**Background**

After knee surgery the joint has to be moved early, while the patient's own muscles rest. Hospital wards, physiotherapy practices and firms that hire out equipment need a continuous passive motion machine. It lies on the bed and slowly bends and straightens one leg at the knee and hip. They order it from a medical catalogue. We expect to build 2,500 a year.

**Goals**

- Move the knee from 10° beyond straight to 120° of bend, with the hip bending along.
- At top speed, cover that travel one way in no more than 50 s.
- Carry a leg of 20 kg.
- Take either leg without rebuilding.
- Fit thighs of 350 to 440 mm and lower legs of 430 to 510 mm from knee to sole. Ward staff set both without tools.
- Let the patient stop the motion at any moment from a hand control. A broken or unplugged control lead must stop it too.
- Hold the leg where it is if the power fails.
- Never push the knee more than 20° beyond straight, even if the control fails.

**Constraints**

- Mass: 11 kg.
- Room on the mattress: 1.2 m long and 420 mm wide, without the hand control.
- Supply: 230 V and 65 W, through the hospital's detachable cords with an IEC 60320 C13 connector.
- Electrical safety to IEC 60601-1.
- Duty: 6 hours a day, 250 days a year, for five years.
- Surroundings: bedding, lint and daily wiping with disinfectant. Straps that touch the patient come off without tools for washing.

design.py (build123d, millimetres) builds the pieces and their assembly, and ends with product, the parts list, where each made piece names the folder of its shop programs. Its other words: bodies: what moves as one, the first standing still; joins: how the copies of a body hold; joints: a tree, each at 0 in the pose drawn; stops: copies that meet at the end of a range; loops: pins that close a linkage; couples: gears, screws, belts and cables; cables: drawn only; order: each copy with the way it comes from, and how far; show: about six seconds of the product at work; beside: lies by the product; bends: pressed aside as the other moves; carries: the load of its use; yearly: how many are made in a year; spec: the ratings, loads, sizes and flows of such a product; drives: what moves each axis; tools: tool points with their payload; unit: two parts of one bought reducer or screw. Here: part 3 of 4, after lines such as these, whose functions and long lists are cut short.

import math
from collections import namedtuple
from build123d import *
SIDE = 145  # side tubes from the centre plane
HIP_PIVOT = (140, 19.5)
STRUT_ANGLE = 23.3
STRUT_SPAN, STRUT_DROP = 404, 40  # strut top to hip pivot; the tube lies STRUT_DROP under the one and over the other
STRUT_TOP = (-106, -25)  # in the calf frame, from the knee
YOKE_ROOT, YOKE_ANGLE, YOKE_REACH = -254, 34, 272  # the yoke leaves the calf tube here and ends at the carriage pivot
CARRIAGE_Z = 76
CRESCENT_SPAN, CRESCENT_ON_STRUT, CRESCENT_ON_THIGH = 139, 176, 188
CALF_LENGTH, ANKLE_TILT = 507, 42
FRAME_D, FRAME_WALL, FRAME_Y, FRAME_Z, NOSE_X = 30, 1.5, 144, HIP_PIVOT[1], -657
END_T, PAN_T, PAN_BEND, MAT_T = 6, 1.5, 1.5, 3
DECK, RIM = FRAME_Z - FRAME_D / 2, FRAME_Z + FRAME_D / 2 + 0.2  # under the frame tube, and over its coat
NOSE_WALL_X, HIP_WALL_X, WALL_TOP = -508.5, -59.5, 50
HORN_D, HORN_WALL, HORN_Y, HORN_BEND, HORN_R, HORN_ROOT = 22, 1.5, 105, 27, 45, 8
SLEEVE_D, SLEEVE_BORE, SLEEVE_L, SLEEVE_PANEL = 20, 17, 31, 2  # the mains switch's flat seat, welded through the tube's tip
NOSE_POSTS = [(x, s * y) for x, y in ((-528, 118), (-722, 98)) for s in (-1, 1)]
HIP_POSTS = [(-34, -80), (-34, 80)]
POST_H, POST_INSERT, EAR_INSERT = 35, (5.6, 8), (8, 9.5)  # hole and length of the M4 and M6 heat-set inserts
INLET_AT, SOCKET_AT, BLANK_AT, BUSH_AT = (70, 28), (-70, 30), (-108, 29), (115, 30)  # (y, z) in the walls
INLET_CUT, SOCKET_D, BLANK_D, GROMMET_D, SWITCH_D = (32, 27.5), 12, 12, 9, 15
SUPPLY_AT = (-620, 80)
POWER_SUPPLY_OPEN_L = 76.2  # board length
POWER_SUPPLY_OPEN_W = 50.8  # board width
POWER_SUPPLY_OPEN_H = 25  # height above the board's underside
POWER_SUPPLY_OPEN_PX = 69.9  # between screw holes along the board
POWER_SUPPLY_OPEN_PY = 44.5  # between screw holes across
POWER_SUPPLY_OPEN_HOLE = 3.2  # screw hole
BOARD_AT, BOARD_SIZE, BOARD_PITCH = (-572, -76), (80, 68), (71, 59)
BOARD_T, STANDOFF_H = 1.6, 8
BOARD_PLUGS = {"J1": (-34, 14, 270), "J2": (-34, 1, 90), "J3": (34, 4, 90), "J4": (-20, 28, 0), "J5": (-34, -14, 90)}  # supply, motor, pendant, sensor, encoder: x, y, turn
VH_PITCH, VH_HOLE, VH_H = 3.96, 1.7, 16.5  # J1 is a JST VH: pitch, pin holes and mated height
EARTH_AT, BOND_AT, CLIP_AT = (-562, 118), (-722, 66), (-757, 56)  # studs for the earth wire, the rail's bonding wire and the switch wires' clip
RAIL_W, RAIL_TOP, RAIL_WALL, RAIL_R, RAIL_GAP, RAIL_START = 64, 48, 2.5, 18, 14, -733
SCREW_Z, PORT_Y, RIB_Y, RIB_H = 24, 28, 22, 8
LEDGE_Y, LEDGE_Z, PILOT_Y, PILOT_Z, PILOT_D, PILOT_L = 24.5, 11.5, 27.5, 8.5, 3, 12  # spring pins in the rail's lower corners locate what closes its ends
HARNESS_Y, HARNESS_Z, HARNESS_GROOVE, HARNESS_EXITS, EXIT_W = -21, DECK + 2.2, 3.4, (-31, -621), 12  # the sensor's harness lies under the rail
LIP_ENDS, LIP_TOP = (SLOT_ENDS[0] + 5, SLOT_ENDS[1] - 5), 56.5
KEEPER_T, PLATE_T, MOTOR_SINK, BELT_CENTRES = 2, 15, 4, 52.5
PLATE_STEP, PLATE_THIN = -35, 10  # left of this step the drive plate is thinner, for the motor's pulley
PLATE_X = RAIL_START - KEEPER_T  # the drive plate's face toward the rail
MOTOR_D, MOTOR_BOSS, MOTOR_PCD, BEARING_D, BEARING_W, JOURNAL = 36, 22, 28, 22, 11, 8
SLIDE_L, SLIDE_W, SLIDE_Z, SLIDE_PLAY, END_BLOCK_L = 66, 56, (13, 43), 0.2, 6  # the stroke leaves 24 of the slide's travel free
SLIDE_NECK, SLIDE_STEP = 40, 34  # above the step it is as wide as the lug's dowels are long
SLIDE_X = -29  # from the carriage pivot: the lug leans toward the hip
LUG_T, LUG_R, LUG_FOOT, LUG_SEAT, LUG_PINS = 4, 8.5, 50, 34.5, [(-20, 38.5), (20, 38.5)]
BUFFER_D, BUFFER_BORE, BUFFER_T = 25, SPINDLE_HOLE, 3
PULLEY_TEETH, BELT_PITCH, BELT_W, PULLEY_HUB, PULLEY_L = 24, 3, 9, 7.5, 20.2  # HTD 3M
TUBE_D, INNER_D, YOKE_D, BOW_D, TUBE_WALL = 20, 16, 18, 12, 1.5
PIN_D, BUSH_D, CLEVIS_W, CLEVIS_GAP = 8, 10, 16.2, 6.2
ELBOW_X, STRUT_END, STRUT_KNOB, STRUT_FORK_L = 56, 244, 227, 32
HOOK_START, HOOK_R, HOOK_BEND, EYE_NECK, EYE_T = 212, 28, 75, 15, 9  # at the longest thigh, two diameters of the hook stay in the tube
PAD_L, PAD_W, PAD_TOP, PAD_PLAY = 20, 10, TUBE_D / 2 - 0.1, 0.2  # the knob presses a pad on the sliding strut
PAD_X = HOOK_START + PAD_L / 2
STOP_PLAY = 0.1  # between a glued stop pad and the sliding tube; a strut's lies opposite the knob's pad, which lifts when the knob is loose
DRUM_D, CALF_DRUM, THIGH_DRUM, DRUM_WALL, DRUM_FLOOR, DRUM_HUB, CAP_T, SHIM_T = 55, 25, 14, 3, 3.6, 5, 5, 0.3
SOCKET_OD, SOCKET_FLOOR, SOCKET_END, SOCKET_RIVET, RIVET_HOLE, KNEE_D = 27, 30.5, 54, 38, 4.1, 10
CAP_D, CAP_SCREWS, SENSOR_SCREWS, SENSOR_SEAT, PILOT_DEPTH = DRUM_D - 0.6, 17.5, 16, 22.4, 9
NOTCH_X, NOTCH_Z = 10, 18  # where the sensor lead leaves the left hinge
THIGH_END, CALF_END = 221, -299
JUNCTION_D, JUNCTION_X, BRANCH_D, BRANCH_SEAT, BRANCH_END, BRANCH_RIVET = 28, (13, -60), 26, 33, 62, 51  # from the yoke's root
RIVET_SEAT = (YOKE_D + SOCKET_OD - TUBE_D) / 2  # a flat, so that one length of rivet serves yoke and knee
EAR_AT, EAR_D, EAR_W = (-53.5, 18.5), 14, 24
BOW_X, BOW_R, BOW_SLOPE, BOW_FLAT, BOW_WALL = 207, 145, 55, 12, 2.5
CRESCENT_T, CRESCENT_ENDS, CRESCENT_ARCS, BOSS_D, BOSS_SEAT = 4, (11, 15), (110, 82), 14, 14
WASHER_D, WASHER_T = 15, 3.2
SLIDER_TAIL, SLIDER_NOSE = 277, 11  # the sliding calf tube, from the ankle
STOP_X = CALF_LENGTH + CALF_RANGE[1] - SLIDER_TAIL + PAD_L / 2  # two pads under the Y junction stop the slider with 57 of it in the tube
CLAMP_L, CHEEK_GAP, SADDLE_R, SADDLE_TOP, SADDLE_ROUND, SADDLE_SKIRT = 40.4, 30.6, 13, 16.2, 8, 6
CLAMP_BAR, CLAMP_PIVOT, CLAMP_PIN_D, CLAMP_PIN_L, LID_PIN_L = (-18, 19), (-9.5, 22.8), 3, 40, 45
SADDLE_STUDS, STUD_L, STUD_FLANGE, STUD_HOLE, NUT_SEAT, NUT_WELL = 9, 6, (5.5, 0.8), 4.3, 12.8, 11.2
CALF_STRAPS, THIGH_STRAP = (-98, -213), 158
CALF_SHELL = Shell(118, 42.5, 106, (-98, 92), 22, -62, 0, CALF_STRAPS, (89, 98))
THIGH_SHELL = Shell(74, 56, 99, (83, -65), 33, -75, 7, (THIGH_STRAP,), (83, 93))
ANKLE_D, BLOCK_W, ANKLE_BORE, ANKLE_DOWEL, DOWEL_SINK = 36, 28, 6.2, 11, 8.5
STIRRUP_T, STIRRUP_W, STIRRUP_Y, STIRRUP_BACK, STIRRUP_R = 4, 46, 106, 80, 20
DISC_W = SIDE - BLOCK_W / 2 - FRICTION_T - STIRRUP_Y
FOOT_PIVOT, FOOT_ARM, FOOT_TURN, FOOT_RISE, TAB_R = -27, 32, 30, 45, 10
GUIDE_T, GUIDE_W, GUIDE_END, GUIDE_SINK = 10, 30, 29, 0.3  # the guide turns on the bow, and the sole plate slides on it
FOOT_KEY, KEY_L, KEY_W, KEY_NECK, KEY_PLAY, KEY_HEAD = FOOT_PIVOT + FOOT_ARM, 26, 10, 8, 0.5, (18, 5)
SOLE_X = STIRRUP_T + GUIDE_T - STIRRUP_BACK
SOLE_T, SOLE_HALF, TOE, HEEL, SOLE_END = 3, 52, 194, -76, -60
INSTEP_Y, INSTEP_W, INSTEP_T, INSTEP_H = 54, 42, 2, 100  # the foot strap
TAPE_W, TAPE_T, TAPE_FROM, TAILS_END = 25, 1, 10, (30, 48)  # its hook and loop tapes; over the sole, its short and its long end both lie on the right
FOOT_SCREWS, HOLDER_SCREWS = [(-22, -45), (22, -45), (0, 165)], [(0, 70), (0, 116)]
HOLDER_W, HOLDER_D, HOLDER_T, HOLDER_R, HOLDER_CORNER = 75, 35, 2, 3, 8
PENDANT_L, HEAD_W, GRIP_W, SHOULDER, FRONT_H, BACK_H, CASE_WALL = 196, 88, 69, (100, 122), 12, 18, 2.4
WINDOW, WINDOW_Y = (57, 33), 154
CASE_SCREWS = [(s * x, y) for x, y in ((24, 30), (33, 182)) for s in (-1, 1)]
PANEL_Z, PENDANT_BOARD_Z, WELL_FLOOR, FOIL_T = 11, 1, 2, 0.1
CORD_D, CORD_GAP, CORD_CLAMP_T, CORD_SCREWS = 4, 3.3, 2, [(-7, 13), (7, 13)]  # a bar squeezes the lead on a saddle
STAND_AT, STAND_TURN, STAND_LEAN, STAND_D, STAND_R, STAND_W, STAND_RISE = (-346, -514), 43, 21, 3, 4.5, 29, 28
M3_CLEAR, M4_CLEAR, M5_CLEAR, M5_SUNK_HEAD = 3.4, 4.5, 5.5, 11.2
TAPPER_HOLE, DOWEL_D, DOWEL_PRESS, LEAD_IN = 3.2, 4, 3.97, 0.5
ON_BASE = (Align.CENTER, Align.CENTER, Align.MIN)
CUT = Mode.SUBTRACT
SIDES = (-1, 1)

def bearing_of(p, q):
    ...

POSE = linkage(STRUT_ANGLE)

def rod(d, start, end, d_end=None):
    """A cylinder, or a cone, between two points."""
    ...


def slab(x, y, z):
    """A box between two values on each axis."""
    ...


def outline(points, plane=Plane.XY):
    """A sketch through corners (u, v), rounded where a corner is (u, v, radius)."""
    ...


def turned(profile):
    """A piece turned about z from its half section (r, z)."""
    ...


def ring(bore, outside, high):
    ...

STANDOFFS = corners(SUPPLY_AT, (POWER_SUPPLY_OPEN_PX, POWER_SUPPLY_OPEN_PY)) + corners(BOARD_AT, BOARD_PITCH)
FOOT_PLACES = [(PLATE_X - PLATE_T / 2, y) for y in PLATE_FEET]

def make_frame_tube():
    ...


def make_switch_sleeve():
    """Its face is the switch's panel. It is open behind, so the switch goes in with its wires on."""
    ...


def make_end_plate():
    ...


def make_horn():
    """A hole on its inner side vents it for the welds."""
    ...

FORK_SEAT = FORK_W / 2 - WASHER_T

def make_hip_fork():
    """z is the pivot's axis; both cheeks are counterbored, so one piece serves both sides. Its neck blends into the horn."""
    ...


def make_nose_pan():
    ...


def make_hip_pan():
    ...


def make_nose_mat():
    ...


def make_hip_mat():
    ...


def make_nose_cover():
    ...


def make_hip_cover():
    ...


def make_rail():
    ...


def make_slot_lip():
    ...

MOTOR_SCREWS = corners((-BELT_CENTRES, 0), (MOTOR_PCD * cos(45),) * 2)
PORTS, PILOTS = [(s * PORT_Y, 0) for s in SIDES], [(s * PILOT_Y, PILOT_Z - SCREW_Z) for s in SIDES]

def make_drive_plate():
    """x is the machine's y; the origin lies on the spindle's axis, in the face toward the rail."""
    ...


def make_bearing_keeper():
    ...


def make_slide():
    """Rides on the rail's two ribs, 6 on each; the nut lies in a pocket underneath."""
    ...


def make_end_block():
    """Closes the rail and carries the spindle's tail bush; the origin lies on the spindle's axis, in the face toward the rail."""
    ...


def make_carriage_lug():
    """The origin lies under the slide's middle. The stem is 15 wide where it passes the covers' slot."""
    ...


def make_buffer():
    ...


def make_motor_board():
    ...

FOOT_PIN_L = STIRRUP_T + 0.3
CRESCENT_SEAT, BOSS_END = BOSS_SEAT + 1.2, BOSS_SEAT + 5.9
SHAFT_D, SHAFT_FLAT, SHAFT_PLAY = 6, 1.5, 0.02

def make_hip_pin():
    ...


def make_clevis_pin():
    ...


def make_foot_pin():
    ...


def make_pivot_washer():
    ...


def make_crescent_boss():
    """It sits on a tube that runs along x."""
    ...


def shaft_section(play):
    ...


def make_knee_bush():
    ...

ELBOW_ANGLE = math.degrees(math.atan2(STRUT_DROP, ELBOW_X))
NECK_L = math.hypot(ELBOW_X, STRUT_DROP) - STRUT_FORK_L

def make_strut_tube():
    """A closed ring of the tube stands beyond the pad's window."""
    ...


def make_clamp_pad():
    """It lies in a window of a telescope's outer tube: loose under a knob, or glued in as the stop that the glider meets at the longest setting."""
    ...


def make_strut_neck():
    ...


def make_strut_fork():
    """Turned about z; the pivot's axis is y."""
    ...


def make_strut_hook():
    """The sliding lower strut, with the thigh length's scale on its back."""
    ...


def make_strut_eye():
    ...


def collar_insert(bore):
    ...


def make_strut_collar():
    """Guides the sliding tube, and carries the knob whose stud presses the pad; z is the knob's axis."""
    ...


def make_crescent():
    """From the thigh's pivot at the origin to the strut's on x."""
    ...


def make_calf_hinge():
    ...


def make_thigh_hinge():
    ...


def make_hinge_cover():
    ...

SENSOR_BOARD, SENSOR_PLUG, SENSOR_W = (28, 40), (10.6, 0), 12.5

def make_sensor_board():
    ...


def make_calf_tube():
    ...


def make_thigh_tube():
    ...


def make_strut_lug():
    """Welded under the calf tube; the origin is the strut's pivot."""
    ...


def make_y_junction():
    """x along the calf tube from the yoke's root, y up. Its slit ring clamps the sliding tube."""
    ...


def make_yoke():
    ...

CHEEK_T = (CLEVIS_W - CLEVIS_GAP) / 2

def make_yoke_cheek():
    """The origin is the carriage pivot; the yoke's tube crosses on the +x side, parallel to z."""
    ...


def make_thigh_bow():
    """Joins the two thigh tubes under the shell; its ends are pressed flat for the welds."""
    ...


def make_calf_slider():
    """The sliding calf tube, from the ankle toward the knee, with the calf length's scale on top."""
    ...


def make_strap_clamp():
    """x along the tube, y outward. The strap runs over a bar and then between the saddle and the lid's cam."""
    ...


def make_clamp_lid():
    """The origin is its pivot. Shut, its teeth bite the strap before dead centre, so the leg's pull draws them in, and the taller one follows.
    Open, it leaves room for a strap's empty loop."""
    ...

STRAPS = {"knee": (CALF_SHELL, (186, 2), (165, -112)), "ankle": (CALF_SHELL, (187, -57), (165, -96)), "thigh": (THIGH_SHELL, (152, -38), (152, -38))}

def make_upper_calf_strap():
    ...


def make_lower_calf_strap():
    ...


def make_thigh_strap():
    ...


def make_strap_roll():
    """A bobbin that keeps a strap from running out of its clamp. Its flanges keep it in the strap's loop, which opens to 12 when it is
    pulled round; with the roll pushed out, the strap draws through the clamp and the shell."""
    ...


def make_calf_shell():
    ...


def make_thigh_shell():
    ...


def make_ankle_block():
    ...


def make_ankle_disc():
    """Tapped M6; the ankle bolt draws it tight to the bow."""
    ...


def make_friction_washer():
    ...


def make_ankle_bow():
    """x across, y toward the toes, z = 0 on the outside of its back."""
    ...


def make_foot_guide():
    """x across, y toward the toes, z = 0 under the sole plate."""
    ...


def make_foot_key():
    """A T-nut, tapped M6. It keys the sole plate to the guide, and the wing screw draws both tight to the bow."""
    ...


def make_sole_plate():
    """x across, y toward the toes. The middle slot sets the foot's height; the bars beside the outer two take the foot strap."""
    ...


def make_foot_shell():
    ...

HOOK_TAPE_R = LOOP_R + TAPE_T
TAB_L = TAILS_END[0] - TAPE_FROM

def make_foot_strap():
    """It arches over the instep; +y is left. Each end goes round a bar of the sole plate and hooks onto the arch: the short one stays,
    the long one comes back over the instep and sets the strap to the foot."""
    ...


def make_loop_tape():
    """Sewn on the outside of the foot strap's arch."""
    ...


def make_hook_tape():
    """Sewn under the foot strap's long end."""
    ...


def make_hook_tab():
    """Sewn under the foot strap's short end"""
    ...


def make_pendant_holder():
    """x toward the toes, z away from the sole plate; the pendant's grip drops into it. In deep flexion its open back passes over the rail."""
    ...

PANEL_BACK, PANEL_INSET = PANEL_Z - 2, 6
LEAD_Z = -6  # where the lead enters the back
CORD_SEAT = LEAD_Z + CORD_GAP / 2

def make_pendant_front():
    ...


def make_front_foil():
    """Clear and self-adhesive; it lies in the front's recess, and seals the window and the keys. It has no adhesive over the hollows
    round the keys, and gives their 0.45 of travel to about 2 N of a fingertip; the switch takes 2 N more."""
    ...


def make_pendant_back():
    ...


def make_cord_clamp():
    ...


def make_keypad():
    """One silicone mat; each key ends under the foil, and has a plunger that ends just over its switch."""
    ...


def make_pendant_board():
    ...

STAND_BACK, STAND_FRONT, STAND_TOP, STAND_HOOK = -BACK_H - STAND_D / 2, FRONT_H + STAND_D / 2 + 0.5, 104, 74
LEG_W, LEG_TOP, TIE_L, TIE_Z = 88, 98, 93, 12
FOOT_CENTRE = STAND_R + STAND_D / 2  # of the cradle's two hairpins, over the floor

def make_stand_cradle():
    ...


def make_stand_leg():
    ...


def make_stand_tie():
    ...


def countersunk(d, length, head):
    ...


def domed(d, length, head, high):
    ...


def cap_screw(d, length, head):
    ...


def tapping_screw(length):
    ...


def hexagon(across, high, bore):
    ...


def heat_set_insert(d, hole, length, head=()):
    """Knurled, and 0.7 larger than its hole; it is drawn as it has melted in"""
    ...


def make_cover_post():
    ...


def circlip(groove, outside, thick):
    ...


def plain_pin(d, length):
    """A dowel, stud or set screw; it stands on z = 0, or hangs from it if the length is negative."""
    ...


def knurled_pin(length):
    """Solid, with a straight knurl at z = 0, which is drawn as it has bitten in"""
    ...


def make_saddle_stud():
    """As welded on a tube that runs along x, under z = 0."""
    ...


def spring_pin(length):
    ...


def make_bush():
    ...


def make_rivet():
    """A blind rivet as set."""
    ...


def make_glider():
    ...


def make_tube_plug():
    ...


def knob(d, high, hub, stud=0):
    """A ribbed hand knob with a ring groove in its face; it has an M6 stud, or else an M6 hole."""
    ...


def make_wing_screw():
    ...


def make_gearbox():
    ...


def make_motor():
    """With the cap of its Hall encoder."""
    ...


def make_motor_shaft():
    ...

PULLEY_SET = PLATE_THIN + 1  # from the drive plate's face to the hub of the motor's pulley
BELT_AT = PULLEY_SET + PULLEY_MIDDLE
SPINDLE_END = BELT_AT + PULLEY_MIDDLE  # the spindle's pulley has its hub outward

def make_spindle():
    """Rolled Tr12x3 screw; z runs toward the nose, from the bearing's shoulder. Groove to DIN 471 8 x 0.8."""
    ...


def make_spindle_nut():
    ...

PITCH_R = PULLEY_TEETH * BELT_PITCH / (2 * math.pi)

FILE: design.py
def pulley(flange):
    tips, start, end = PITCH_R - 0.38, PULLEY_HUB + 1.2, PULLEY_L - 1.2
    with BuildPart() as piece:
        add(turned([(4, 0), (8, 0), (8, start), (tips, start), (tips, end), (4, end)]))
        with BuildSketch(Plane.XY.offset(start)):
            with PolarLocations(PITCH_R - 0.7, PULLEY_TEETH):
                Circle(0.96)
        extrude(amount=end - start, mode=CUT)
        if flange:
            with Locations((0, 0, PULLEY_HUB), (0, 0, end)):
                add(ring(JOURNAL, flange, 1.2))
        add(rod(4, (0, 0, PULLEY_HUB / 2), (9, 0, PULLEY_HUB / 2)), mode=CUT)
    return piece.part


def make_spindle_pulley():
    return pulley(26)


def make_motor_pulley():
    """It has no flanges, so it draws out of the belt and through the plate with the motor."""
    return pulley(0)


def make_belt():
    with BuildPart() as belt:
        with BuildSketch():
            SlotCenterToCenter(BELT_CENTRES, 2 * PITCH_R + 1.6)
            SlotCenterToCenter(BELT_CENTRES, 2 * PITCH_R - 0.76, mode=CUT)
            with GridLocations(BELT_PITCH, 2 * PITCH_R - 1.2, 13, 2):
                Circle(0.85)
        extrude(amount=BELT_W / 2, both=True)
    return belt.part


def make_power_supply_open_board():
    with BuildPart() as board:
        with Locations((0, 0, 0.8)):
            Box(POWER_SUPPLY_OPEN_L, POWER_SUPPLY_OPEN_W, 1.6)
        with GridLocations(POWER_SUPPLY_OPEN_PX, POWER_SUPPLY_OPEN_PY, 2, 2):
            with Locations((0, 0, 1.6)):
                Hole(POWER_SUPPLY_OPEN_HOLE / 2)
        with Locations((0.1 * POWER_SUPPLY_OPEN_L, 0, 0.8)):
            Box(1.5, 0.7 * POWER_SUPPLY_OPEN_W, 1.6, mode=Mode.SUBTRACT)  # slot under the transformer, between mains and output
    return board.part


def make_power_supply_open_wound_parts():
    tall = POWER_SUPPLY_OPEN_H - 1.6
    with BuildPart() as wound:
        with Locations((0.1 * POWER_SUPPLY_OPEN_L, 0.04 * POWER_SUPPLY_OPEN_W, 1.6 + tall / 2)):  # the transformer: winding, then core
            Box(0.2 * POWER_SUPPLY_OPEN_L, 0.56 * POWER_SUPPLY_OPEN_W, 0.8 * tall)
            Box(0.28 * POWER_SUPPLY_OPEN_L, 0.3 * POWER_SUPPLY_OPEN_W, tall)
        with Locations((-0.27 * POWER_SUPPLY_OPEN_L, -0.2 * POWER_SUPPLY_OPEN_W, 1.6 + 0.35 * tall)):  # the mains filter's choke
            Box(0.13 * POWER_SUPPLY_OPEN_L, 0.24 * POWER_SUPPLY_OPEN_W, 0.7 * tall)
    return wound.part


def make_power_supply_open_capacitors():
    tall = POWER_SUPPLY_OPEN_H - 1.6
    with BuildPart() as cans:
        with Locations((-0.16 * POWER_SUPPLY_OPEN_L, 0.2 * POWER_SUPPLY_OPEN_W, 1.6 + 0.47 * tall)):
            Cylinder(0.085 * POWER_SUPPLY_OPEN_L, 0.94 * tall)  # mains side
        with Locations((0.31 * POWER_SUPPLY_OPEN_L, 0.17 * POWER_SUPPLY_OPEN_W, 1.6 + 0.37 * tall), (0.31 * POWER_SUPPLY_OPEN_L, -0.17 * POWER_SUPPLY_OPEN_W, 1.6 + 0.37 * tall)):
            Cylinder(0.055 * POWER_SUPPLY_OPEN_L, 0.74 * tall)  # output side
        fillet(cans.faces().filter_by(Axis.Z).edges(), 0.6)
    return cans.part


def make_power_supply_open_connectors():
    with BuildPart() as plugs:
        for end in (-1, 1):
            with Locations((end * (POWER_SUPPLY_OPEN_L / 2 - 3.5), 0, 3.1)):
                Box(6, 12, 3)
            with Locations((end * (POWER_SUPPLY_OPEN_L / 2 - 6), 0, 7)):
                Box(1, 12, 6)  # the latch wall
            with Locations((end * (POWER_SUPPLY_OPEN_L / 2 - 3), -3.96, 7.5), (end * (POWER_SUPPLY_OPEN_L / 2 - 3), 3.96, 7.5)):
                Box(1.1, 1.1, 7)  # pins
    return plugs.part


def make_inlet():
    wide, high = INLET_CUT
    with BuildPart() as inlet:
        add([slab((-18, 18), (-15.5, 15.5), (0, 3)), slab((-wide / 2, wide / 2), (-high / 2, high / 2), (-24, 0))])
        for s in SIDES:  # catches
            extrude(outline([(s * wide / 2, -PAN_T - 0.05), (s * (wide / 2 + 0.6), -PAN_T - 0.05), (s * wide / 2, -8)], Plane.XZ), 4, both=True)
        add([slab((x - 0.4, x + 0.4), (y - 3.1, y + 3.1), (-32, -24)) for x, y in ((-3, -7), (-3, 7), (8, 0))])
        add(slab((-3, 13.4), (-12, 12), (-14, 3)), mode=CUT)
        add(slab((-14, -6), (-11, 11), (2, 3)), mode=CUT)  # fuse drawer
    return inlet.part


def make_cord_connector():
    with BuildPart() as plug:
        add(slab((-8.22, 8.22), (-12.02, 12.02), (-17, 2)))
        for z, wide, high in ((2, 21, 28), (22, 19, 25), (34, 12, 13)):
            with BuildSketch(Plane.XY.offset(z)):
                RectangleRounded(wide, high, 4)
        loft(ruled=True)
        add(rod(11, (0, 0, 34), (0, 0, 56), 9))
    return plug.part


def make_mains_plug():
    with BuildPart() as plug:
        add(turned([(0, -42), (5, -42), (6, -24), (18.4, -14, 3), (18.4, 17), (0, 17)]))
        add([rod(4.8, (s * 9.5, 0, 17), (s * 9.5, 0, 36)) for s in SIDES])
    return plug.part


def make_mains_switch():
    """The rocker is drawn in one with its case"""
    with BuildPart() as switch:
        add(turned([(0, 3.4), (6, 2.6), (6, 1.8), (9, 1.8, 1), (9, 0), (SWITCH_D / 2, 0), (SWITCH_D / 2, -12), (0, -12)]))
        for s in SIDES:  # catches
            extrude(outline([(s * 7, -SLEEVE_PANEL - 0.05), (s * (SWITCH_D / 2 + 0.6), -SLEEVE_PANEL - 0.05), (s * 7, -9)], Plane.XZ), 1.2, both=True)
        add([slab((-2.4, 2.4), (s * 3.1, s * 3.9), (-19, -12)) for s in SIDES])
    return switch.part


def make_lead_socket():
    return turned([(0, -12), (4, -12), (4, -7), (SOCKET_D / 2, -7), (SOCKET_D / 2, 0), (9, 0), (9, 4), (7.5, 5), (7.5, 8), (5, 8), (5, 0), (0, 0)])


def make_lead_plug():
    return turned([(0, 0), (5, 0), (5, 8.3), (6.5, 8.3), (6.5, 25), (5.5, 26), (5.5, 29), (6.2, 29), (6.2, 33), (0, 33)])


def make_plug_sleeve():
    return turned([(0, 33), (4.5, 33), (3.8, 63), (0, 63)])


def make_hole_plug():
    r, catch = BLANK_D / 2, -PAN_T - 0.05
    return turned([(0, 1.6), (r + 1.5, 1.2), (r + 1.5, 0), (r, 0), (r, catch), (r + 0.5, catch), (r - 0.3, -6), (r - 1.5, -6), (r - 1.5, 0), (0, 0)])


def make_cord_bush():
    """Its two halves are drawn shut on the lead, in one"""
    r, catch = BLANK_D / 2, -PAN_T - 0.05
    return turned([(1.6, 4.8), (r + 2, 4.8, 1.5), (r + 2, 0), (r, 0), (r, catch), (r + 0.5, catch), (r - 1, -7), (1.6, -7)])


def ring_terminal(d):
    with BuildPart() as tag:
        add([ring(d + 0.3, d + 5, 0.8), slab((3.5, 12), (-2, 2), (0, 0.8)), rod(4, (9, 0, 2), (16, 0, 2))])
    return tag.part


P_CLIP_R, P_CLIP_T, P_CLIP_OFF = 3, 1.2, 10


def make_wire_clip():
    """A P-clip, drawn shut; the origin lies under its hole."""
    with BuildPart() as clip:
        with BuildSketch(Plane.YZ):
            with Locations((-P_CLIP_OFF, 0)):
                Rectangle(P_CLIP_OFF + 5, 2 * P_CLIP_T, align=(Align.MIN, Align.MIN))
            with Locations((-P_CLIP_OFF, P_CLIP_R + P_CLIP_T)):
                Circle(P_CLIP_R + P_CLIP_T)
                Circle(P_CLIP_R, mode=CUT)
        extrude(amount=5, both=True)
        Cylinder(2.2, 10, mode=CUT)
    return clip.part


def make_lead_coupler():
    """Socket and plug are drawn latched, in one"""
    with BuildPart() as pair:
        add([slab((-7, 7), (-8, 8), (0, 1.5)), slab((-12, 5), (-5.2, 5.2), (1.5, 7.5)), slab((5, 12), (-4, 4), (2.5, 6.5)), slab((-2, 10), (-1.5, 1.5), (6.5, 9))])
    return pair.part


def rubber_grommet(panel):
    r = GROMMET_D / 2
    return turned([(2.2, 2.5), (r + 2, 2.5, 1), (r + 2, 0), (r, 0), (r, -panel), (r + 1.2, -panel), (r, -panel - 2), (2.2, -panel - 2)])


def make_lead_clip():
    with BuildPart() as clip:
        add(slab((-12, 12), (-9, 9), (0, 1.5)))
        add(slab((-6, 6), (-5, 9), (0, 8)))
        add(slab((-6, 6), (-2.3, 2.3), (1.5, 6.2)), mode=CUT)
    return clip.part


def board_plug(pins):
    """JST XH header with its keyed plug."""
    half = pins * 1.25 + 1.2
    with BuildPart() as plug:
        add([slab((-half, half), (-2.35, 3.4), (0, 7)), slab((0.8 - half, half - 0.8), (-1.6, 2.6), (7, 9.8))])
    return plug.part


def make_supply_plug():
    """JST VH header B2P-VH with its plug VHR-2N; the latch lies toward -y."""
    half = VH_PITCH / 2 + 1.95
    with BuildPart() as plug:
        add([slab((-half, half), (-2, 4.8), (0, VH_H)), slab((1.2 - half, half - 1.2), (-3.7, -2), (0, 11)), slab((1.2 - half, half - 1.2), (-5.7, -3.7), (6, VH_H))])
    return plug.part


def make_sensor():
    with BuildPart() as body:
        Box(SENSOR_W, SENSOR_W, 10, align=ON_BASE)
        add(rod(7, (0, 0, 10), (0, 0, 15)))
        add(rod(6.1, (0, 0, 6), (0, 0, 15)), mode=CUT)
    return body.part


def make_sensor_shaft():
    with BuildPart() as shaft:
        add(rod(SHAFT_D - 0.02, (0, 0, 6), (0, 0, 15)))
        extrude(Plane.XY.offset(15) * shaft_section(-0.01), 10)
    return shaft.part


def make_display():
    with BuildPart() as display:
        Box(WINDOW[0] + 5, WINDOW[1] + 5, PANEL_BACK - PENDANT_BOARD_Z - BOARD_T - 0.1, align=ON_BASE)
        Box(WINDOW[0] - 0.4, WINDOW[1] - 0.4, PANEL_Z - PENDANT_BOARD_Z - BOARD_T - 0.4, align=ON_BASE)
    return display.part


# ================================================================ Places
X, Y, Z = Vector(1, 0, 0), Vector(0, 1, 0), Vector(0, 0, 1)


def place(origin, z, x=None):
    return Plane(Vector(origin), x_dir=x, z_dir=z).location


def link(pivot, angle):
    return Pos(pivot[0], 0, pivot[1]) * Rot(0, -angle, 0)


def spot(frame, *point):
    return [round(v, 3) for v in (frame * Pos(*point)).position]


def heading(frame, *way):
    return [round(v, 5) for v in (frame * Pos(*way)).position - frame.position]


STRUT, CALF, THIGH = link(POSE["top"], -STRUT_ANGLE), link(POSE["knee"], POSE["calf"]), link(POSE["knee"], POSE["thigh"])
CRESCENT = link(POSE["high"], bearing_of(POSE["high"], POSE["low"]))
CARRIAGE = Pos(POSE["carriage"][0], 0, 0)
SLIDE = CARRIAGE * Pos(SLIDE_X, 0, 0)
SHIN = CALF * Pos(-CALF_LENGTH, 0, 0)
ANKLE = SHIN * Rot(0, -ANKLE_TILT, 0)
SOLE = ANKLE * place((SOLE_X, 0, 0), X, Y)
INSTEP_ARCH = SOLE * place((0, INSTEP_Y, 0), Z, Y)
YOKE = CALF * link((YOKE_ROOT, 0), YOKE_ANGLE)
NECK = STRUT * link((0, 0), -ELBOW_ANGLE)
HALVES = [frame * place((0, s * SIDE, 0), way * Y, way * X) for frame, way in ((CALF, -1), (THIGH, 1)) for s in SIDES]
CAPS = [at * Pos(0, 0, deep) for at, deep in zip(HALVES, (CALF_DRUM, CALF_DRUM, THIGH_DRUM, THIGH_DRUM))]
CALF_TROUGH, THIGH_TROUGH = (frame * link((sum(shell.straps) / len(shell.straps), shell.floor), shell.tilt) for frame, shell in ((CALF, CALF_SHELL), (THIGH, THIGH_SHELL)))
CLAMPS = [frame * place((x, s * SIDE, 0), Z, s * X) for frame, x in ((CALF, CALF_STRAPS[0]), (CALF, CALF_STRAPS[1]), (THIGH, THIGH_STRAP)) for s in SIDES]
BOSSES = [frame * place((x, s * SIDE, z), s * Y, X) for frame, x, z in ((STRUT, CRESCENT_ON_STRUT, -STRUT_DROP), (THIGH, CRESCENT_ON_THIGH, 0)) for s in SIDES]
COLLARS = [STRUT * place((STRUT_KNOB, s * SIDE, -STRUT_DROP), s * Y, X) for s in SIDES]
EARS = [CALF * place((YOKE_ROOT + EAR_AT[0], s * SIDE, EAR_AT[1]), s * Y) for s in SIDES]
HIPS = [place((HIP_PIVOT[0], s * SIDE, HIP_PIVOT[1]), s * Y) for s in SIDES]
CLEVISES = [*[STRUT * place((0, s * SIDE, 0), s * Y) for s in SIDES], CARRIAGE * place((0, 0, CARRIAGE_Z), -Y)]
ANKLES = [ANKLE * place((0, 0, 0), s * Y, -Z) for s in SIDES]
WASHER_SEATS = [*[at * Pos(0, 0, FORK_SEAT + 0.1) for at in HIPS], *[at * Pos(0, 0, BOSS_END) for at in BOSSES]]
SPINDLE = place((PLATE_X, 0, SCREW_Z), -X, Z)
MOTOR = place((PLATE_X - MOTOR_SINK, -BELT_CENTRES, SCREW_Z), -X, Z)
PULLEYS = [SPINDLE * place((0, 0, SPINDLE_END), -Z, X), MOTOR * Pos(0, 0, PULLEY_SET - MOTOR_SINK)]
DRIVE_PLATE = place((PLATE_X, 0, SCREW_Z), X, Y)
BOARD_Z = MAT_T + STANDOFF_H
SUPPLY = place((*SUPPLY_AT, BOARD_Z), Z, -X)
EARTH, BOND = place((*EARTH_AT, DECK), Z, -Y), place((*BOND_AT, DECK), Z, -X)
RAIL_TAG = place((PLATE_X - PLATE_T, PORT_Y, SCREW_Z), -X, Y)
SWITCH = place((NOSE_X - FRAME_Y - FRAME_D / 2 - 0.5, 0, FRAME_Z), -X, Y)
CLIP, SPARE_CLIP = (place((-271, s * RAIL_W / 2, 21), s * Y, -s * X) for s in SIDES)
WIRE_CLIP = Pos(*CLIP_AT, DECK)  # keeps the switch's wires off the belt
COUPLER = place((HARNESS_EXITS[0] + 9, -58, DECK), Z, -Y)  # joins the coiled lead to the harness, under the hip cover
CLIP_Z = 3.85  # a cable's middle in a clip
SENSOR = HALVES[0] * place((0, 0, SENSOR_SEAT + BOARD_T), -Z, X)
INLET = place((NOSE_WALL_X, *INLET_AT), X, Y)
SOCKET = place((NOSE_WALL_X, *SOCKET_AT), X, Y)
MAINS_PLUG = place((-1062, -370, 18.4), (-0.45, -0.89, 0), (0.89, -0.45, 0))
STAND = Pos(*STAND_AT, FOOT_CENTRE) * Rot(0, 0, STAND_TURN)
PENDANT = STAND * Rot(90 - STAND_LEAN, 0, 0) * Pos(0, STAND_RISE - FOOT_CENTRE, STAND_R - STAND_FRONT)
LEG = Pos(*spot(PENDANT, 0, LEG_TOP, STAND_BACK - STAND_D)[:2]) * Rot(0, 0, STAND_TURN)
PLUGS = {name: Pos(BOARD_AT[0] + x, BOARD_AT[1] + y, BOARD_Z + BOARD_T) * Rot(0, 0, turn) for name, (x, y, turn) in BOARD_PLUGS.items()}
PENDANT_PLUG = (0, 44)
KNEE_PLUG = SENSOR * Pos(*SENSOR_PLUG, BOARD_T) * Rot(0, 0, 90)
# Drawn tight round the sensor lead behind the hinge's wall, a tie takes the pull; it is drawn without its head
TIE = HALVES[0] * place((NOTCH_X, 17.8, NOTCH_Z), Y, -Z)
END_BLOCK = place((-END_T - END_BLOCK_L, 0, SCREW_Z), X, Y)
POSTS = NOSE_POSTS + HIP_POSTS

if __name__ == "__main__":
    horn, hip_fork, slot_lip, buffer, bush = make_horn(), make_hip_fork(), make_slot_lip(), make_buffer(), make_bush()
    hip_pin, clevis_pin, washer, boss, knee_bush = make_hip_pin(), make_clevis_pin(), make_pivot_washer(), make_crescent_boss(), make_knee_bush()
    strut_tube, neck, strut_fork, hook, eye, collar = make_strut_tube(), make_strut_neck(), make_strut_fork(), make_strut_hook(), make_strut_eye(), make_strut_collar()
    calf_hinge, thigh_hinge, hinge_cover, calf_tube, thigh_tube = make_calf_hinge(), make_thigh_hinge(), make_hinge_cover(), make_calf_tube(), make_thigh_tube()
    strut_lug, junction, cheek, slider, clamp, lid = make_strut_lug(), make_y_junction(), make_yoke_cheek(), make_calf_slider(), make_strap_clamp(), make_clamp_lid()
    roll, block, disc, friction_washer, pad = make_strap_roll(), make_ankle_block(), make_ankle_disc(), make_friction_washer(), make_clamp_pad()
    crescent, rivet, hole_plug, pilot_pin, earth_tag, stud, nut = make_crescent(), make_rivet(), make_hole_plug(), spring_pin(PILOT_L), ring_terminal(4), plain_pin(4, 10), hexagon(7, 3.2, 4)
    post, glider, tube_plug, plug_3, plug_5 = make_cover_post(), make_glider(), make_tube_plug(), board_plug(3), board_plug(5)
    strut_knob, calf_knob, ankle_knob = knob(32, 15, 14, 10), knob(32, 15, 14, 25), knob(40, 17, 22)
    pivot_screw, cover_screw, short_tapper = countersunk(5, 10, M5_SUNK_HEAD), countersunk(3, 12, 6), tapping_screw(9.5)
    pan_screw, clevis_screw, rail_screw, ankle_bolt = domed(4, 8, 7.6, 2.2), domed(5, 8, 9.5, 2.75), domed(5, 25, 9.5, 2.75), domed(6, 70, 10.5, 3.3)
    board_screw, motor_screw, plate_screw, saddle_stud = domed(3, 6, 5.6, 2.4), cap_screw(3, 12, 5.5), cap_screw(5, 30, 8.5), make_saddle_stud()
    cover_insert, ear_insert, moulded_insert = heat_set_insert(4, *POST_INSERT), heat_set_insert(6, *EAR_INSERT, [(5, 0), (5, 1)]), collar_insert(6)
    standoff, set_screw = ring(3, 4.2, STANDOFF_H), plain_pin(4, -5)
    lug_dowel, ankle_dowel, clamp_pin, lid_pin = plain_pin(DOWEL_D, SLIDE_NECK), plain_pin(DOWEL_D, 12), knurled_pin(CLAMP_PIN_L), knurled_pin(LID_PIN_L)
    knee_clip, shim, lead_clip = circlip(9.6, 14.5, 1), ring(10, 16, SHIM_T), make_lead_clip()
    rolls = [frame * place((x, s * y, z), X) for frame, x, name in ((CALF, CALF_STRAPS[0], "knee"), (CALF, CALF_STRAPS[1], "ankle"), (THIGH, THIGH_STRAP, "thigh"))
             for s, (y, z) in zip(SIDES, STRAPS[name][1:])]
    assembly = Compound(children=[
        place((-END_T, FRAME_Y, FRAME_Z), Z, -X) * make_frame_tube(),  # Frame tube-1
        SWITCH * make_switch_sleeve(),  # Switch sleeve-1
        place((-END_T, 0, FRAME_Z), X, Y) * make_end_plate(),  # End plate-1
        *[place((0, s * HORN_Y, FRAME_Z), s * Z, X) * horn for s in SIDES],  # Horn
        *[place(at.position, -Y, X) * hip_fork for at in HIPS],  # Hip fork
        Location() * make_nose_pan(),  # Nose pan-1
        Location() * make_hip_pan(),  # Hip pan-1
        Location() * make_nose_mat(),  # Nose mat-1
        Location() * make_hip_mat(),  # Hip mat-1
        Location() * make_nose_cover(),  # Nose cover-1
        Location() * make_hip_cover(),  # Hip cover-1
        *[place((*at, DECK + POST_H), -Z) * cover_insert for at in POSTS],  # Cover insert
        *[Pos(*at, DECK) * post for at in POSTS],  # Cover post
        *[place((*at, MAT_T), -Z) * pan_screw for at in POSTS + FOOT_PLACES],  # Pan screw

        Pos(RAIL_START, 0, 0) * make_rail(),  # Rail-1
        *[place((x, s * PILOT_Y, PILOT_Z), X) * pilot_pin for x in (RAIL_START - PILOT_L / 2, -END_T - PILOT_L - 0.5) for s in SIDES],  # Pilot pin
        *[place((sum(LIP_ENDS) / 2, 0, 0), Z, s * X) * slot_lip for s in SIDES],  # Slot lip
        *[place((0, s * PORT_Y, SCREW_Z), X) * rail_screw for s in SIDES],  # Rail screw
        DRIVE_PLATE * make_drive_plate(),  # Drive plate-1
        DRIVE_PLATE * make_bearing_keeper(),  # Bearing keeper-1
        *[DRIVE_PLATE * place((*at, -PLATE_T - tag), -Z) * plate_screw for at, tag in zip(PORTS, (0, 0.8))],  # Plate screw
        RAIL_TAG * ring_terminal(5),  # Rail tag-1
        SPINDLE * ring(13, BEARING_D, BEARING_W),  # Bearing outer ring-1
        SPINDLE * ring(JOURNAL, 12.5, BEARING_W),  # Bearing inner ring-1
        SPINDLE * make_spindle(),  # Spindle-1
        SPINDLE * Pos(0, 0, BEARING_W) * circlip(7.6, 12, 0.8),  # Spindle circlip-1
        *[at * buffer for at in (DRIVE_PLATE * Pos(0, 0, KEEPER_T), END_BLOCK * Pos(0, 0, -BUFFER_T))],  # Buffer
        END_BLOCK * make_end_block(),  # End block-1
        MOTOR * make_gearbox(),  # Gearbox-1
        MOTOR * make_motor(),  # Motor-1
        MOTOR * make_motor_shaft(),  # Motor shaft-1
        *[DRIVE_PLATE * place((*at, -PLATE_THIN), -Z) * motor_screw for at in MOTOR_SCREWS],  # Motor screw
        PULLEYS[0] * make_spindle_pulley(),  # Spindle pulley-1
        PULLEYS[1] * make_motor_pulley(),  # Motor pulley-1
        *[at * place((8, 0, PULLEY_HUB / 2), X) * set_screw for at in PULLEYS],  # Set screw
        SPINDLE * Pos(0, -BELT_CENTRES / 2, BELT_AT) * Rot(0, 0, 90) * make_belt(),  # Belt-1
        SLIDE * make_slide(),  # Slide-1
        SLIDE * Pos(0, 0, SCREW_Z) * make_spindle_nut(),  # Spindle nut-1
        SLIDE * place((0, 0, 0), -Y, X) * make_carriage_lug(),  # Carriage lug-1
        *[SLIDE * place((x, -SLIDE_NECK / 2, z), Y) * lug_dowel for x, z in LUG_PINS],  # Lug dowel
        *[Pos(*at, MAT_T) * standoff for at in STANDOFFS],  # Standoff
        *[Pos(*at, BOARD_Z + BOARD_T) * board_screw for at in STANDOFFS],  # Board screw
        SUPPLY * make_power_supply_open_board(),  # Supply board-1
        SUPPLY * make_power_supply_open_wound_parts(),  # Supply transformer-1
        SUPPLY * make_power_supply_open_capacitors(),  # Supply capacitors-1
        SUPPLY * make_power_supply_open_connectors(),  # Supply connectors-1
        Pos(*BOARD_AT, BOARD_Z) * make_motor_board(),  # Motor board-1
        PLUGS["J1"] * make_supply_plug(),  # Supply plug-1
        PLUGS["J2"] * board_plug(2),  # Power plug-1
        *[at * plug_5 for at in (PLUGS["J3"], PENDANT * place((*PENDANT_PLUG, PENDANT_BOARD_Z), -Z, X))],  # Bus plug
        *[at * plug_3 for at in (PLUGS["J4"], KNEE_PLUG)],  # Sensor plug
        PLUGS["J5"] * board_plug(4),  # Encoder plug-1
        *[Pos(*at, MAT_T) * stud for at in (EARTH_AT, BOND_AT)],  # Earth stud
        *[at * earth_tag for at in (EARTH, BOND)],  # Earth tag
        *[at * Pos(0, 0, 0.8) * nut for at in (EARTH, BOND)],  # Earth nut
        Pos(*CLIP_AT, MAT_T) * stud,  # Clip stud-1
        WIRE_CLIP * make_wire_clip(),  # Wire clip-1
        WIRE_CLIP * Pos(0, 0, 2 * P_CLIP_T) * nut,  # Clip nut-1
        INLET * make_inlet(),  # Mains inlet-1
        INLET * Pos(5.2, 0, 3) * make_cord_connector(),  # Cord connector-1
        MAINS_PLUG * make_mains_plug(),  # Mains plug-1
        SWITCH * make_mains_switch(),  # Mains switch-1
        SOCKET * make_lead_socket(),  # Lead socket-1
        SOCKET * Pos(0, 0, -PAN_T - 3) * hexagon(15, 3, SOCKET_D),  # Socket nut-1
        SOCKET * make_lead_plug(),  # Lead plug-1
        SOCKET * make_plug_sleeve(),  # Plug sleeve-1
        *[at * hole_plug for at in (place((NOSE_WALL_X, *BLANK_AT), X), place((HIP_WALL_X, *BUSH_AT), -X))],  # Hole plug
        place((HIP_WALL_X, -BUSH_AT[0], BUSH_AT[1]), -X) * make_cord_bush(),  # Cord bush-1
        COUPLER * make_lead_coupler(),  # Lead coupler-1
        TIE * ring(3.5, 5.5, 2.5),  # Cable tie-1
        *[at * lead_clip for at in (CLIP, SPARE_CLIP)],  # Lead clip
        *[at * Pos(0, 0, -FORK_SEAT) * hip_pin for at in HIPS],  # Hip pin
        *[at * Pos(0, 0, -CLEVIS_W / 2) * clevis_pin for at in CLEVISES],  # Clevis pin
        *[at * Pos(0, 0, CLEVIS_W / 2 + 0.1) * clevis_screw for at in CLEVISES],  # Clevis screw
        *[at * washer for at in WASHER_SEATS],  # Pivot washer
        *[at * Pos(0, 0, WASHER_T) * pivot_screw for at in WASHER_SEATS],  # Pivot screw
        *[at * place((0, 0, s * EYE_T / 2), s * Z) * bush for at in HIPS for s in SIDES],  # Bush
        *[at * Pos(0, 0, LUG_T / 2) * bush for at in CLEVISES],  # Bush
        *[at * place((0, 0, CRESCENT_SEAT), -Z) * bush for at in BOSSES],  # Bush
        END_BLOCK * place((0, 0, 0), -Z) * bush,  # Bush-12
        *[STRUT * place((HOOK_START, s * SIDE, -STRUT_DROP), Y, X) * hook for s in SIDES],  # Strut hook
        *[STRUT * Pos(STRUT_SPAN, s * SIDE, -2 * STRUT_DROP) * Rot(0, HOOK_BEND - 90, 0) * eye for s in SIDES],  # Strut eye
        *[STRUT * place((HOOK_START, s * SIDE, -STRUT_DROP), X) * glider for s in SIDES],  # Glider
        *[SHIN * place((SLIDER_TAIL, s * SIDE, 0), -X) * glider for s in SIDES],  # Glider
        *[STRUT * Pos(ELBOW_X, s * SIDE, -STRUT_DROP) * strut_tube for s in SIDES],  # Strut tube
        *[NECK * place((NECK_L + STRUT_FORK_L, s * SIDE, 0), Z, -X) * neck for s in SIDES],  # Strut neck
        *[NECK * place((0, s * SIDE, 0), X, -Z) * strut_fork for s in SIDES],  # Strut fork
        *[at * collar for at in COLLARS],  # Strut collar
        *[at * moulded_insert for at in COLLARS],  # Collar insert
        *[at * place((0, 0, -EAR_W / 2), -Z) * ear_insert for at in EARS],  # Knob insert
        *[at * Pos(PAD_X - STRUT_KNOB, 0, 0) * pad for at in COLLARS],  # Clamp pad
        *[CALF * place((-STOP_X, s * SIDE + way * STOP_PLAY, 0), way * Y, X) * pad for s in SIDES for way in SIDES],  # Clamp pad
        *[at * place((PAD_X - STRUT_KNOB, 0, -STOP_PLAY), -Z, X) * pad for at in COLLARS],  # Clamp pad
        *[at * Pos(0, 0, PAD_TOP + 10) * strut_knob for at in COLLARS],  # Strut knob
        *[at * Pos(0, 0, EAR_W / 2) * calf_knob for at in EARS],  # Calf knob
        *[at * boss for at in BOSSES],  # Crescent boss
        *[CRESCENT * place((0, s * (SIDE + CRESCENT_SEAT + CRESCENT_T / 2), 0), Y, X) * crescent for s in SIDES],  # Crescent
        *[at * calf_hinge for at in HALVES[:2]],  # Calf hinge
        *[at * thigh_hinge for at in HALVES[2:]],  # Thigh hinge
        *[at * hinge_cover for at in CAPS],  # Hinge cover
        *[at * Pos(s * CAP_SCREWS, 0, CAP_T) * cover_screw for at in CAPS for s in SIDES],  # Cover screw
        *[at * place((SOCKET_RIVET, SOCKET_OD / 2, 0), Y) * rivet for at in HALVES],  # Rivet
        *[YOKE * place((-BRANCH_RIVET, s * SIDE, -RIVET_SEAT), -Z) * rivet for s in SIDES],  # Rivet
        *[at * knee_bush for at in HALVES[:2]],  # Knee bush
        *[at * Pos(0, 0, -SHIM_T / 2) * shim for at in HALVES[:2]],  # Knee shim
        *[at * Pos(0, 0, DRUM_HUB + 0.05) * knee_clip for at in HALVES[:2]],  # Knee circlip
        SENSOR * make_sensor_board(),  # Sensor board-1
        SENSOR * Pos(0, 0, BOARD_T) * make_sensor(),  # Knee sensor-1
        SENSOR * Pos(0, 0, BOARD_T) * make_sensor_shaft(),  # Sensor shaft-1
        *[SENSOR * place((0, s * SENSOR_SCREWS, 0), -Z) * short_tapper for s in SIDES],  # Short tapping screw
        *[CALF * place((0, s * SIDE, 0), Z, -X) * calf_tube for s in SIDES],  # Calf tube
        *[CALF * place((STRUT_TOP[0], s * SIDE, STRUT_TOP[1]), -Y, X) * strut_lug for s in SIDES],  # Strut lug
        *[CALF * place((YOKE_ROOT, s * SIDE, 0), -Y, X) * junction for s in SIDES],  # Y junction
        YOKE * place((-BRANCH_SEAT, SIDE, 0), Z, -X) * make_yoke(),  # Yoke-1
        *[YOKE * place((-YOKE_REACH, s * (CLEVIS_GAP + CHEEK_T) / 2, 0), -Y, X) * cheek for s in SIDES],  # Yoke cheek
        *[THIGH * Pos(0, s * SIDE, 0) * thigh_tube for s in SIDES],  # Thigh tube
        *[THIGH * place((THIGH_END, s * SIDE, 0), X) * tube_plug for s in SIDES],  # Tube plug
        THIGH * Pos(BOW_X, -SIDE, 0) * Rot(-BOW_SLOPE, 0, 0) * place((0, TUBE_D / 2, 0), X, Y) * make_thigh_bow(),  # Thigh bow-1
        *[at * clamp for at in CLAMPS],  # Strap clamp
        *[at * Pos(s * SADDLE_STUDS, 0, TUBE_D / 2) * saddle_stud for at in CLAMPS for s in SIDES],  # Saddle stud
        *[at * Pos(s * SADDLE_STUDS, 0, NUT_SEAT) * nut for at in CLAMPS for s in SIDES],  # Saddle nut
        *[at * Pos(0, *CLAMP_PIVOT) * lid for at in CLAMPS],  # Clamp lid
        *[at * place((-CLAMP_L / 2, *CLAMP_BAR), X) * clamp_pin for at in CLAMPS],  # Clamp pin
        *[at * place((-CLAMP_L / 2, *CLAMP_PIVOT), X) * lid_pin for at in CLAMPS],  # Lid pin
        CALF * Pos(CALF_STRAPS[0], 0, 0) * make_upper_calf_strap(),  # Upper calf strap-1
        CALF * Pos(CALF_STRAPS[1], 0, 0) * make_lower_calf_strap(),  # Lower calf strap-1
        THIGH * Pos(THIGH_STRAP, 0, 0) * make_thigh_strap(),  # Thigh strap-1
        *[at * roll for at in rolls],  # Strap roll
        CALF_TROUGH * make_calf_shell(),  # Calf shell-1
        THIGH_TROUGH * make_thigh_shell(),  # Thigh shell-1
        *[SHIN * Pos(0, s * SIDE, 0) * slider for s in SIDES],  # Calf slider
        *[SHIN * place((0, s * SIDE, 0), Y, X) * block for s in SIDES],  # Ankle block
        *[at * Pos(0, 0, STIRRUP_Y + DISC_W / 2) * disc for at in ANKLES],  # Ankle disc
        *[at * Pos(0, 0, STIRRUP_Y + DISC_W) * friction_washer for at in ANKLES],  # Friction washer
        *[at * Pos(ANKLE_DOWEL, 0, STIRRUP_Y - STIRRUP_T - 0.5) * ankle_dowel for at in ANKLES],  # Ankle dowel
        *[at * place((0, 0, STIRRUP_Y - STIRRUP_T), -Z) * ankle_bolt for at in ANKLES],  # Ankle bolt
        *[at * Pos(0, 0, SIDE + BLOCK_W / 2) * ankle_knob for at in ANKLES],  # Ankle knob
        ANKLE * place((-STIRRUP_BACK, 0, 0), X, Y) * make_ankle_bow(),  # Ankle bow-1
        SOLE * make_sole_plate(),  # Sole plate-1
        SOLE * Pos(0, 0, SOLE_T) * make_foot_shell(),  # Foot shell-1
        INSTEP_ARCH * make_foot_strap(),  # Foot strap-1
        INSTEP_ARCH * make_loop_tape(),  # Loop tape-1
        INSTEP_ARCH * make_hook_tape(),  # Hook tape-1
        INSTEP_ARCH * place((0, TAPE_T / 2 - HOOK_TAPE_R, TAPE_FROM + TAB_L / 2), -Y, Z) * make_hook_tab(),  # Hook tab-1
        SOLE * place((0, 0, 0), -Z, Y) * make_pendant_holder(),  # Pendant holder-1
        SOLE * make_foot_guide(),  # Foot guide-1
        SOLE * place((0, FOOT_KEY, 0), Z, Y) * make_foot_key(),  # Foot key-1
        SOLE * Pos(0, FOOT_PIVOT, -GUIDE_T - FOOT_PIN_L) * make_foot_pin(),  # Foot pin-1
        SOLE * Pos(0, FOOT_PIVOT, -GUIDE_SINK) * countersunk(5, 14, M5_SUNK_HEAD),  # Guide screw-1
        SOLE * place((0, FOOT_KEY, -STIRRUP_T - GUIDE_T), -Z, Y) * make_wing_screw(),  # Wing screw-1
        *[SOLE * place((*at, 0), -Z) * short_tapper for at in FOOT_SCREWS],  # Short tapping screw
        *[SOLE * place((*at, 0.1 - HOLDER_T), -Z) * cover_screw for at in HOLDER_SCREWS],  # Cover screw
        PENDANT * make_pendant_front(),  # Pendant front-1
        PENDANT * make_pendant_back(),  # Pendant back-1
        PENDANT * make_keypad(),  # Keypad-1
        PENDANT * Pos(0, 0, PANEL_Z) * make_front_foil(),  # Front foil-1
        PENDANT * Pos(0, 0, PENDANT_BOARD_Z) * make_pendant_board(),  # Pendant board-1
        PENDANT * Pos(0, WINDOW_Y, PENDANT_BOARD_Z + BOARD_T) * make_display(),  # Display-1
        *[PENDANT * place((*at, PENDANT_BOARD_Z - WELL_FLOOR), -Z) * short_tapper for at in CASE_SCREWS],  # Short tapping screw
        PENDANT * place((0, 0, LEAD_Z), -Y) * rubber_grommet(CASE_WALL + 0.5),  # Cord grip-1
        PENDANT * Pos(0, CORD_SCREWS[0][1], CORD_SEAT) * make_cord_clamp(),  # Cord clamp-1
        *[PENDANT * Pos(*at, CORD_SEAT + CORD_CLAMP_T) * short_tapper for at in CORD_SCREWS],  # Short tapping screw
        PENDANT * place((STAND_W / 2, STAND_TOP, STAND_BACK), -X, -Y) * make_stand_cradle(),  # Stand cradle-1
        LEG * place((-LEG_W / 2, 0, 0), Y, Z) * make_stand_leg(),  # Stand leg-1
        LEG * place((0, STAND_D, TIE_Z), X) * make_stand_tie(),  # Stand tie-1
    ])


# ================================================================ Product
def made(name, material, finish, **words):
    return {name: {"folder": name.lower().replace(" ", "_"), "material": material, "finish": finish, **words}}


def bought(name, what, material=None, finish=None, grams=None, **words):
    given = {"material": material, "finish": finish, "grams": grams}
    return {name: {"bought": what, **{k: v for k, v in given.items() if v}, **words}}


def thread(male, d, pitch, start, end, at=(0, 0)):
    return {"male": male, "d": d, "pitch": pitch, "from": [*at, start], "to": [*at, end]}


def n(name, *numbers):
    """Names of copies; two if no numbers are given."""
    return [f"{name}-{k}" for k in numbers or (1, 2)]


def span(name, first, last):
    return n(name, *range(first, last + 1))


def pairs(firsts, seconds, how):
    """Joins between two lists of copies, the shorter one spread evenly over the longer."""
    count = max(len(firsts), len(seconds))
    return [[firsts[k * len(firsts) // count], seconds[k * len(seconds) // count], how] for k in range(count)]


def put(copies, way=None, travel=40, **words):
    return {"put": [copies] if isinstance(copies, str) else copies, **({"from": list(way), "travel": travel} if way else {}), **words}


def each_side(copies, travel=30, outward=1):
    """Steps for a left and a right copy that go in from their own side."""
    return [put(copy, (0, s * outward, 0), travel) for copy, s in zip(copies, SIDES * len(copies))]


def group(name, *steps):
    return {"group": name, "steps": list(steps)}


STEEL, INOX, ALU, SHEET_ALU, NYLON, POM = "mild steel S235", "stainless steel 304", "aluminium 6061-T6", "aluminium 5052-H32", "PA6-GF30", "acetal (POM)"
CREAM, SHELL, BLUE, BLACK, BRIGHT = "#d5d9d2 paint", "#e2e4d0 plastic", "#24508c plastic", "#1d1e22 plastic", "stainless steel"
GEARMOTOR, SCREW_SET = "planetary gear motor 36 mm, 24 V, 2 A, 300 rpm, 0.8 N m, with 5 V Hall encoder", "lead screw Tr12x3 x 766, rolled up to a shoulder, ends turned, with square bronze nut"
THRUST_BEARING = "double-row angular contact ball bearing 30/8-2RS, 8 x 22 x 11, C 5.2 kN, C0 2.6 kN"
SUPPLY_UNIT = "medical open frame power supply 230 V to 24 V, 2.7 A, 65 W"
POT = "long-life sensor potentiometer 12.5 mm, conductive plastic, 2 million cycles, 10k linear, flatted shaft 6"
PENDANT_PLUG_UNIT = "round push-pull cable plug, 5 pins, 2 A, with sleeve"

PIECES = {}
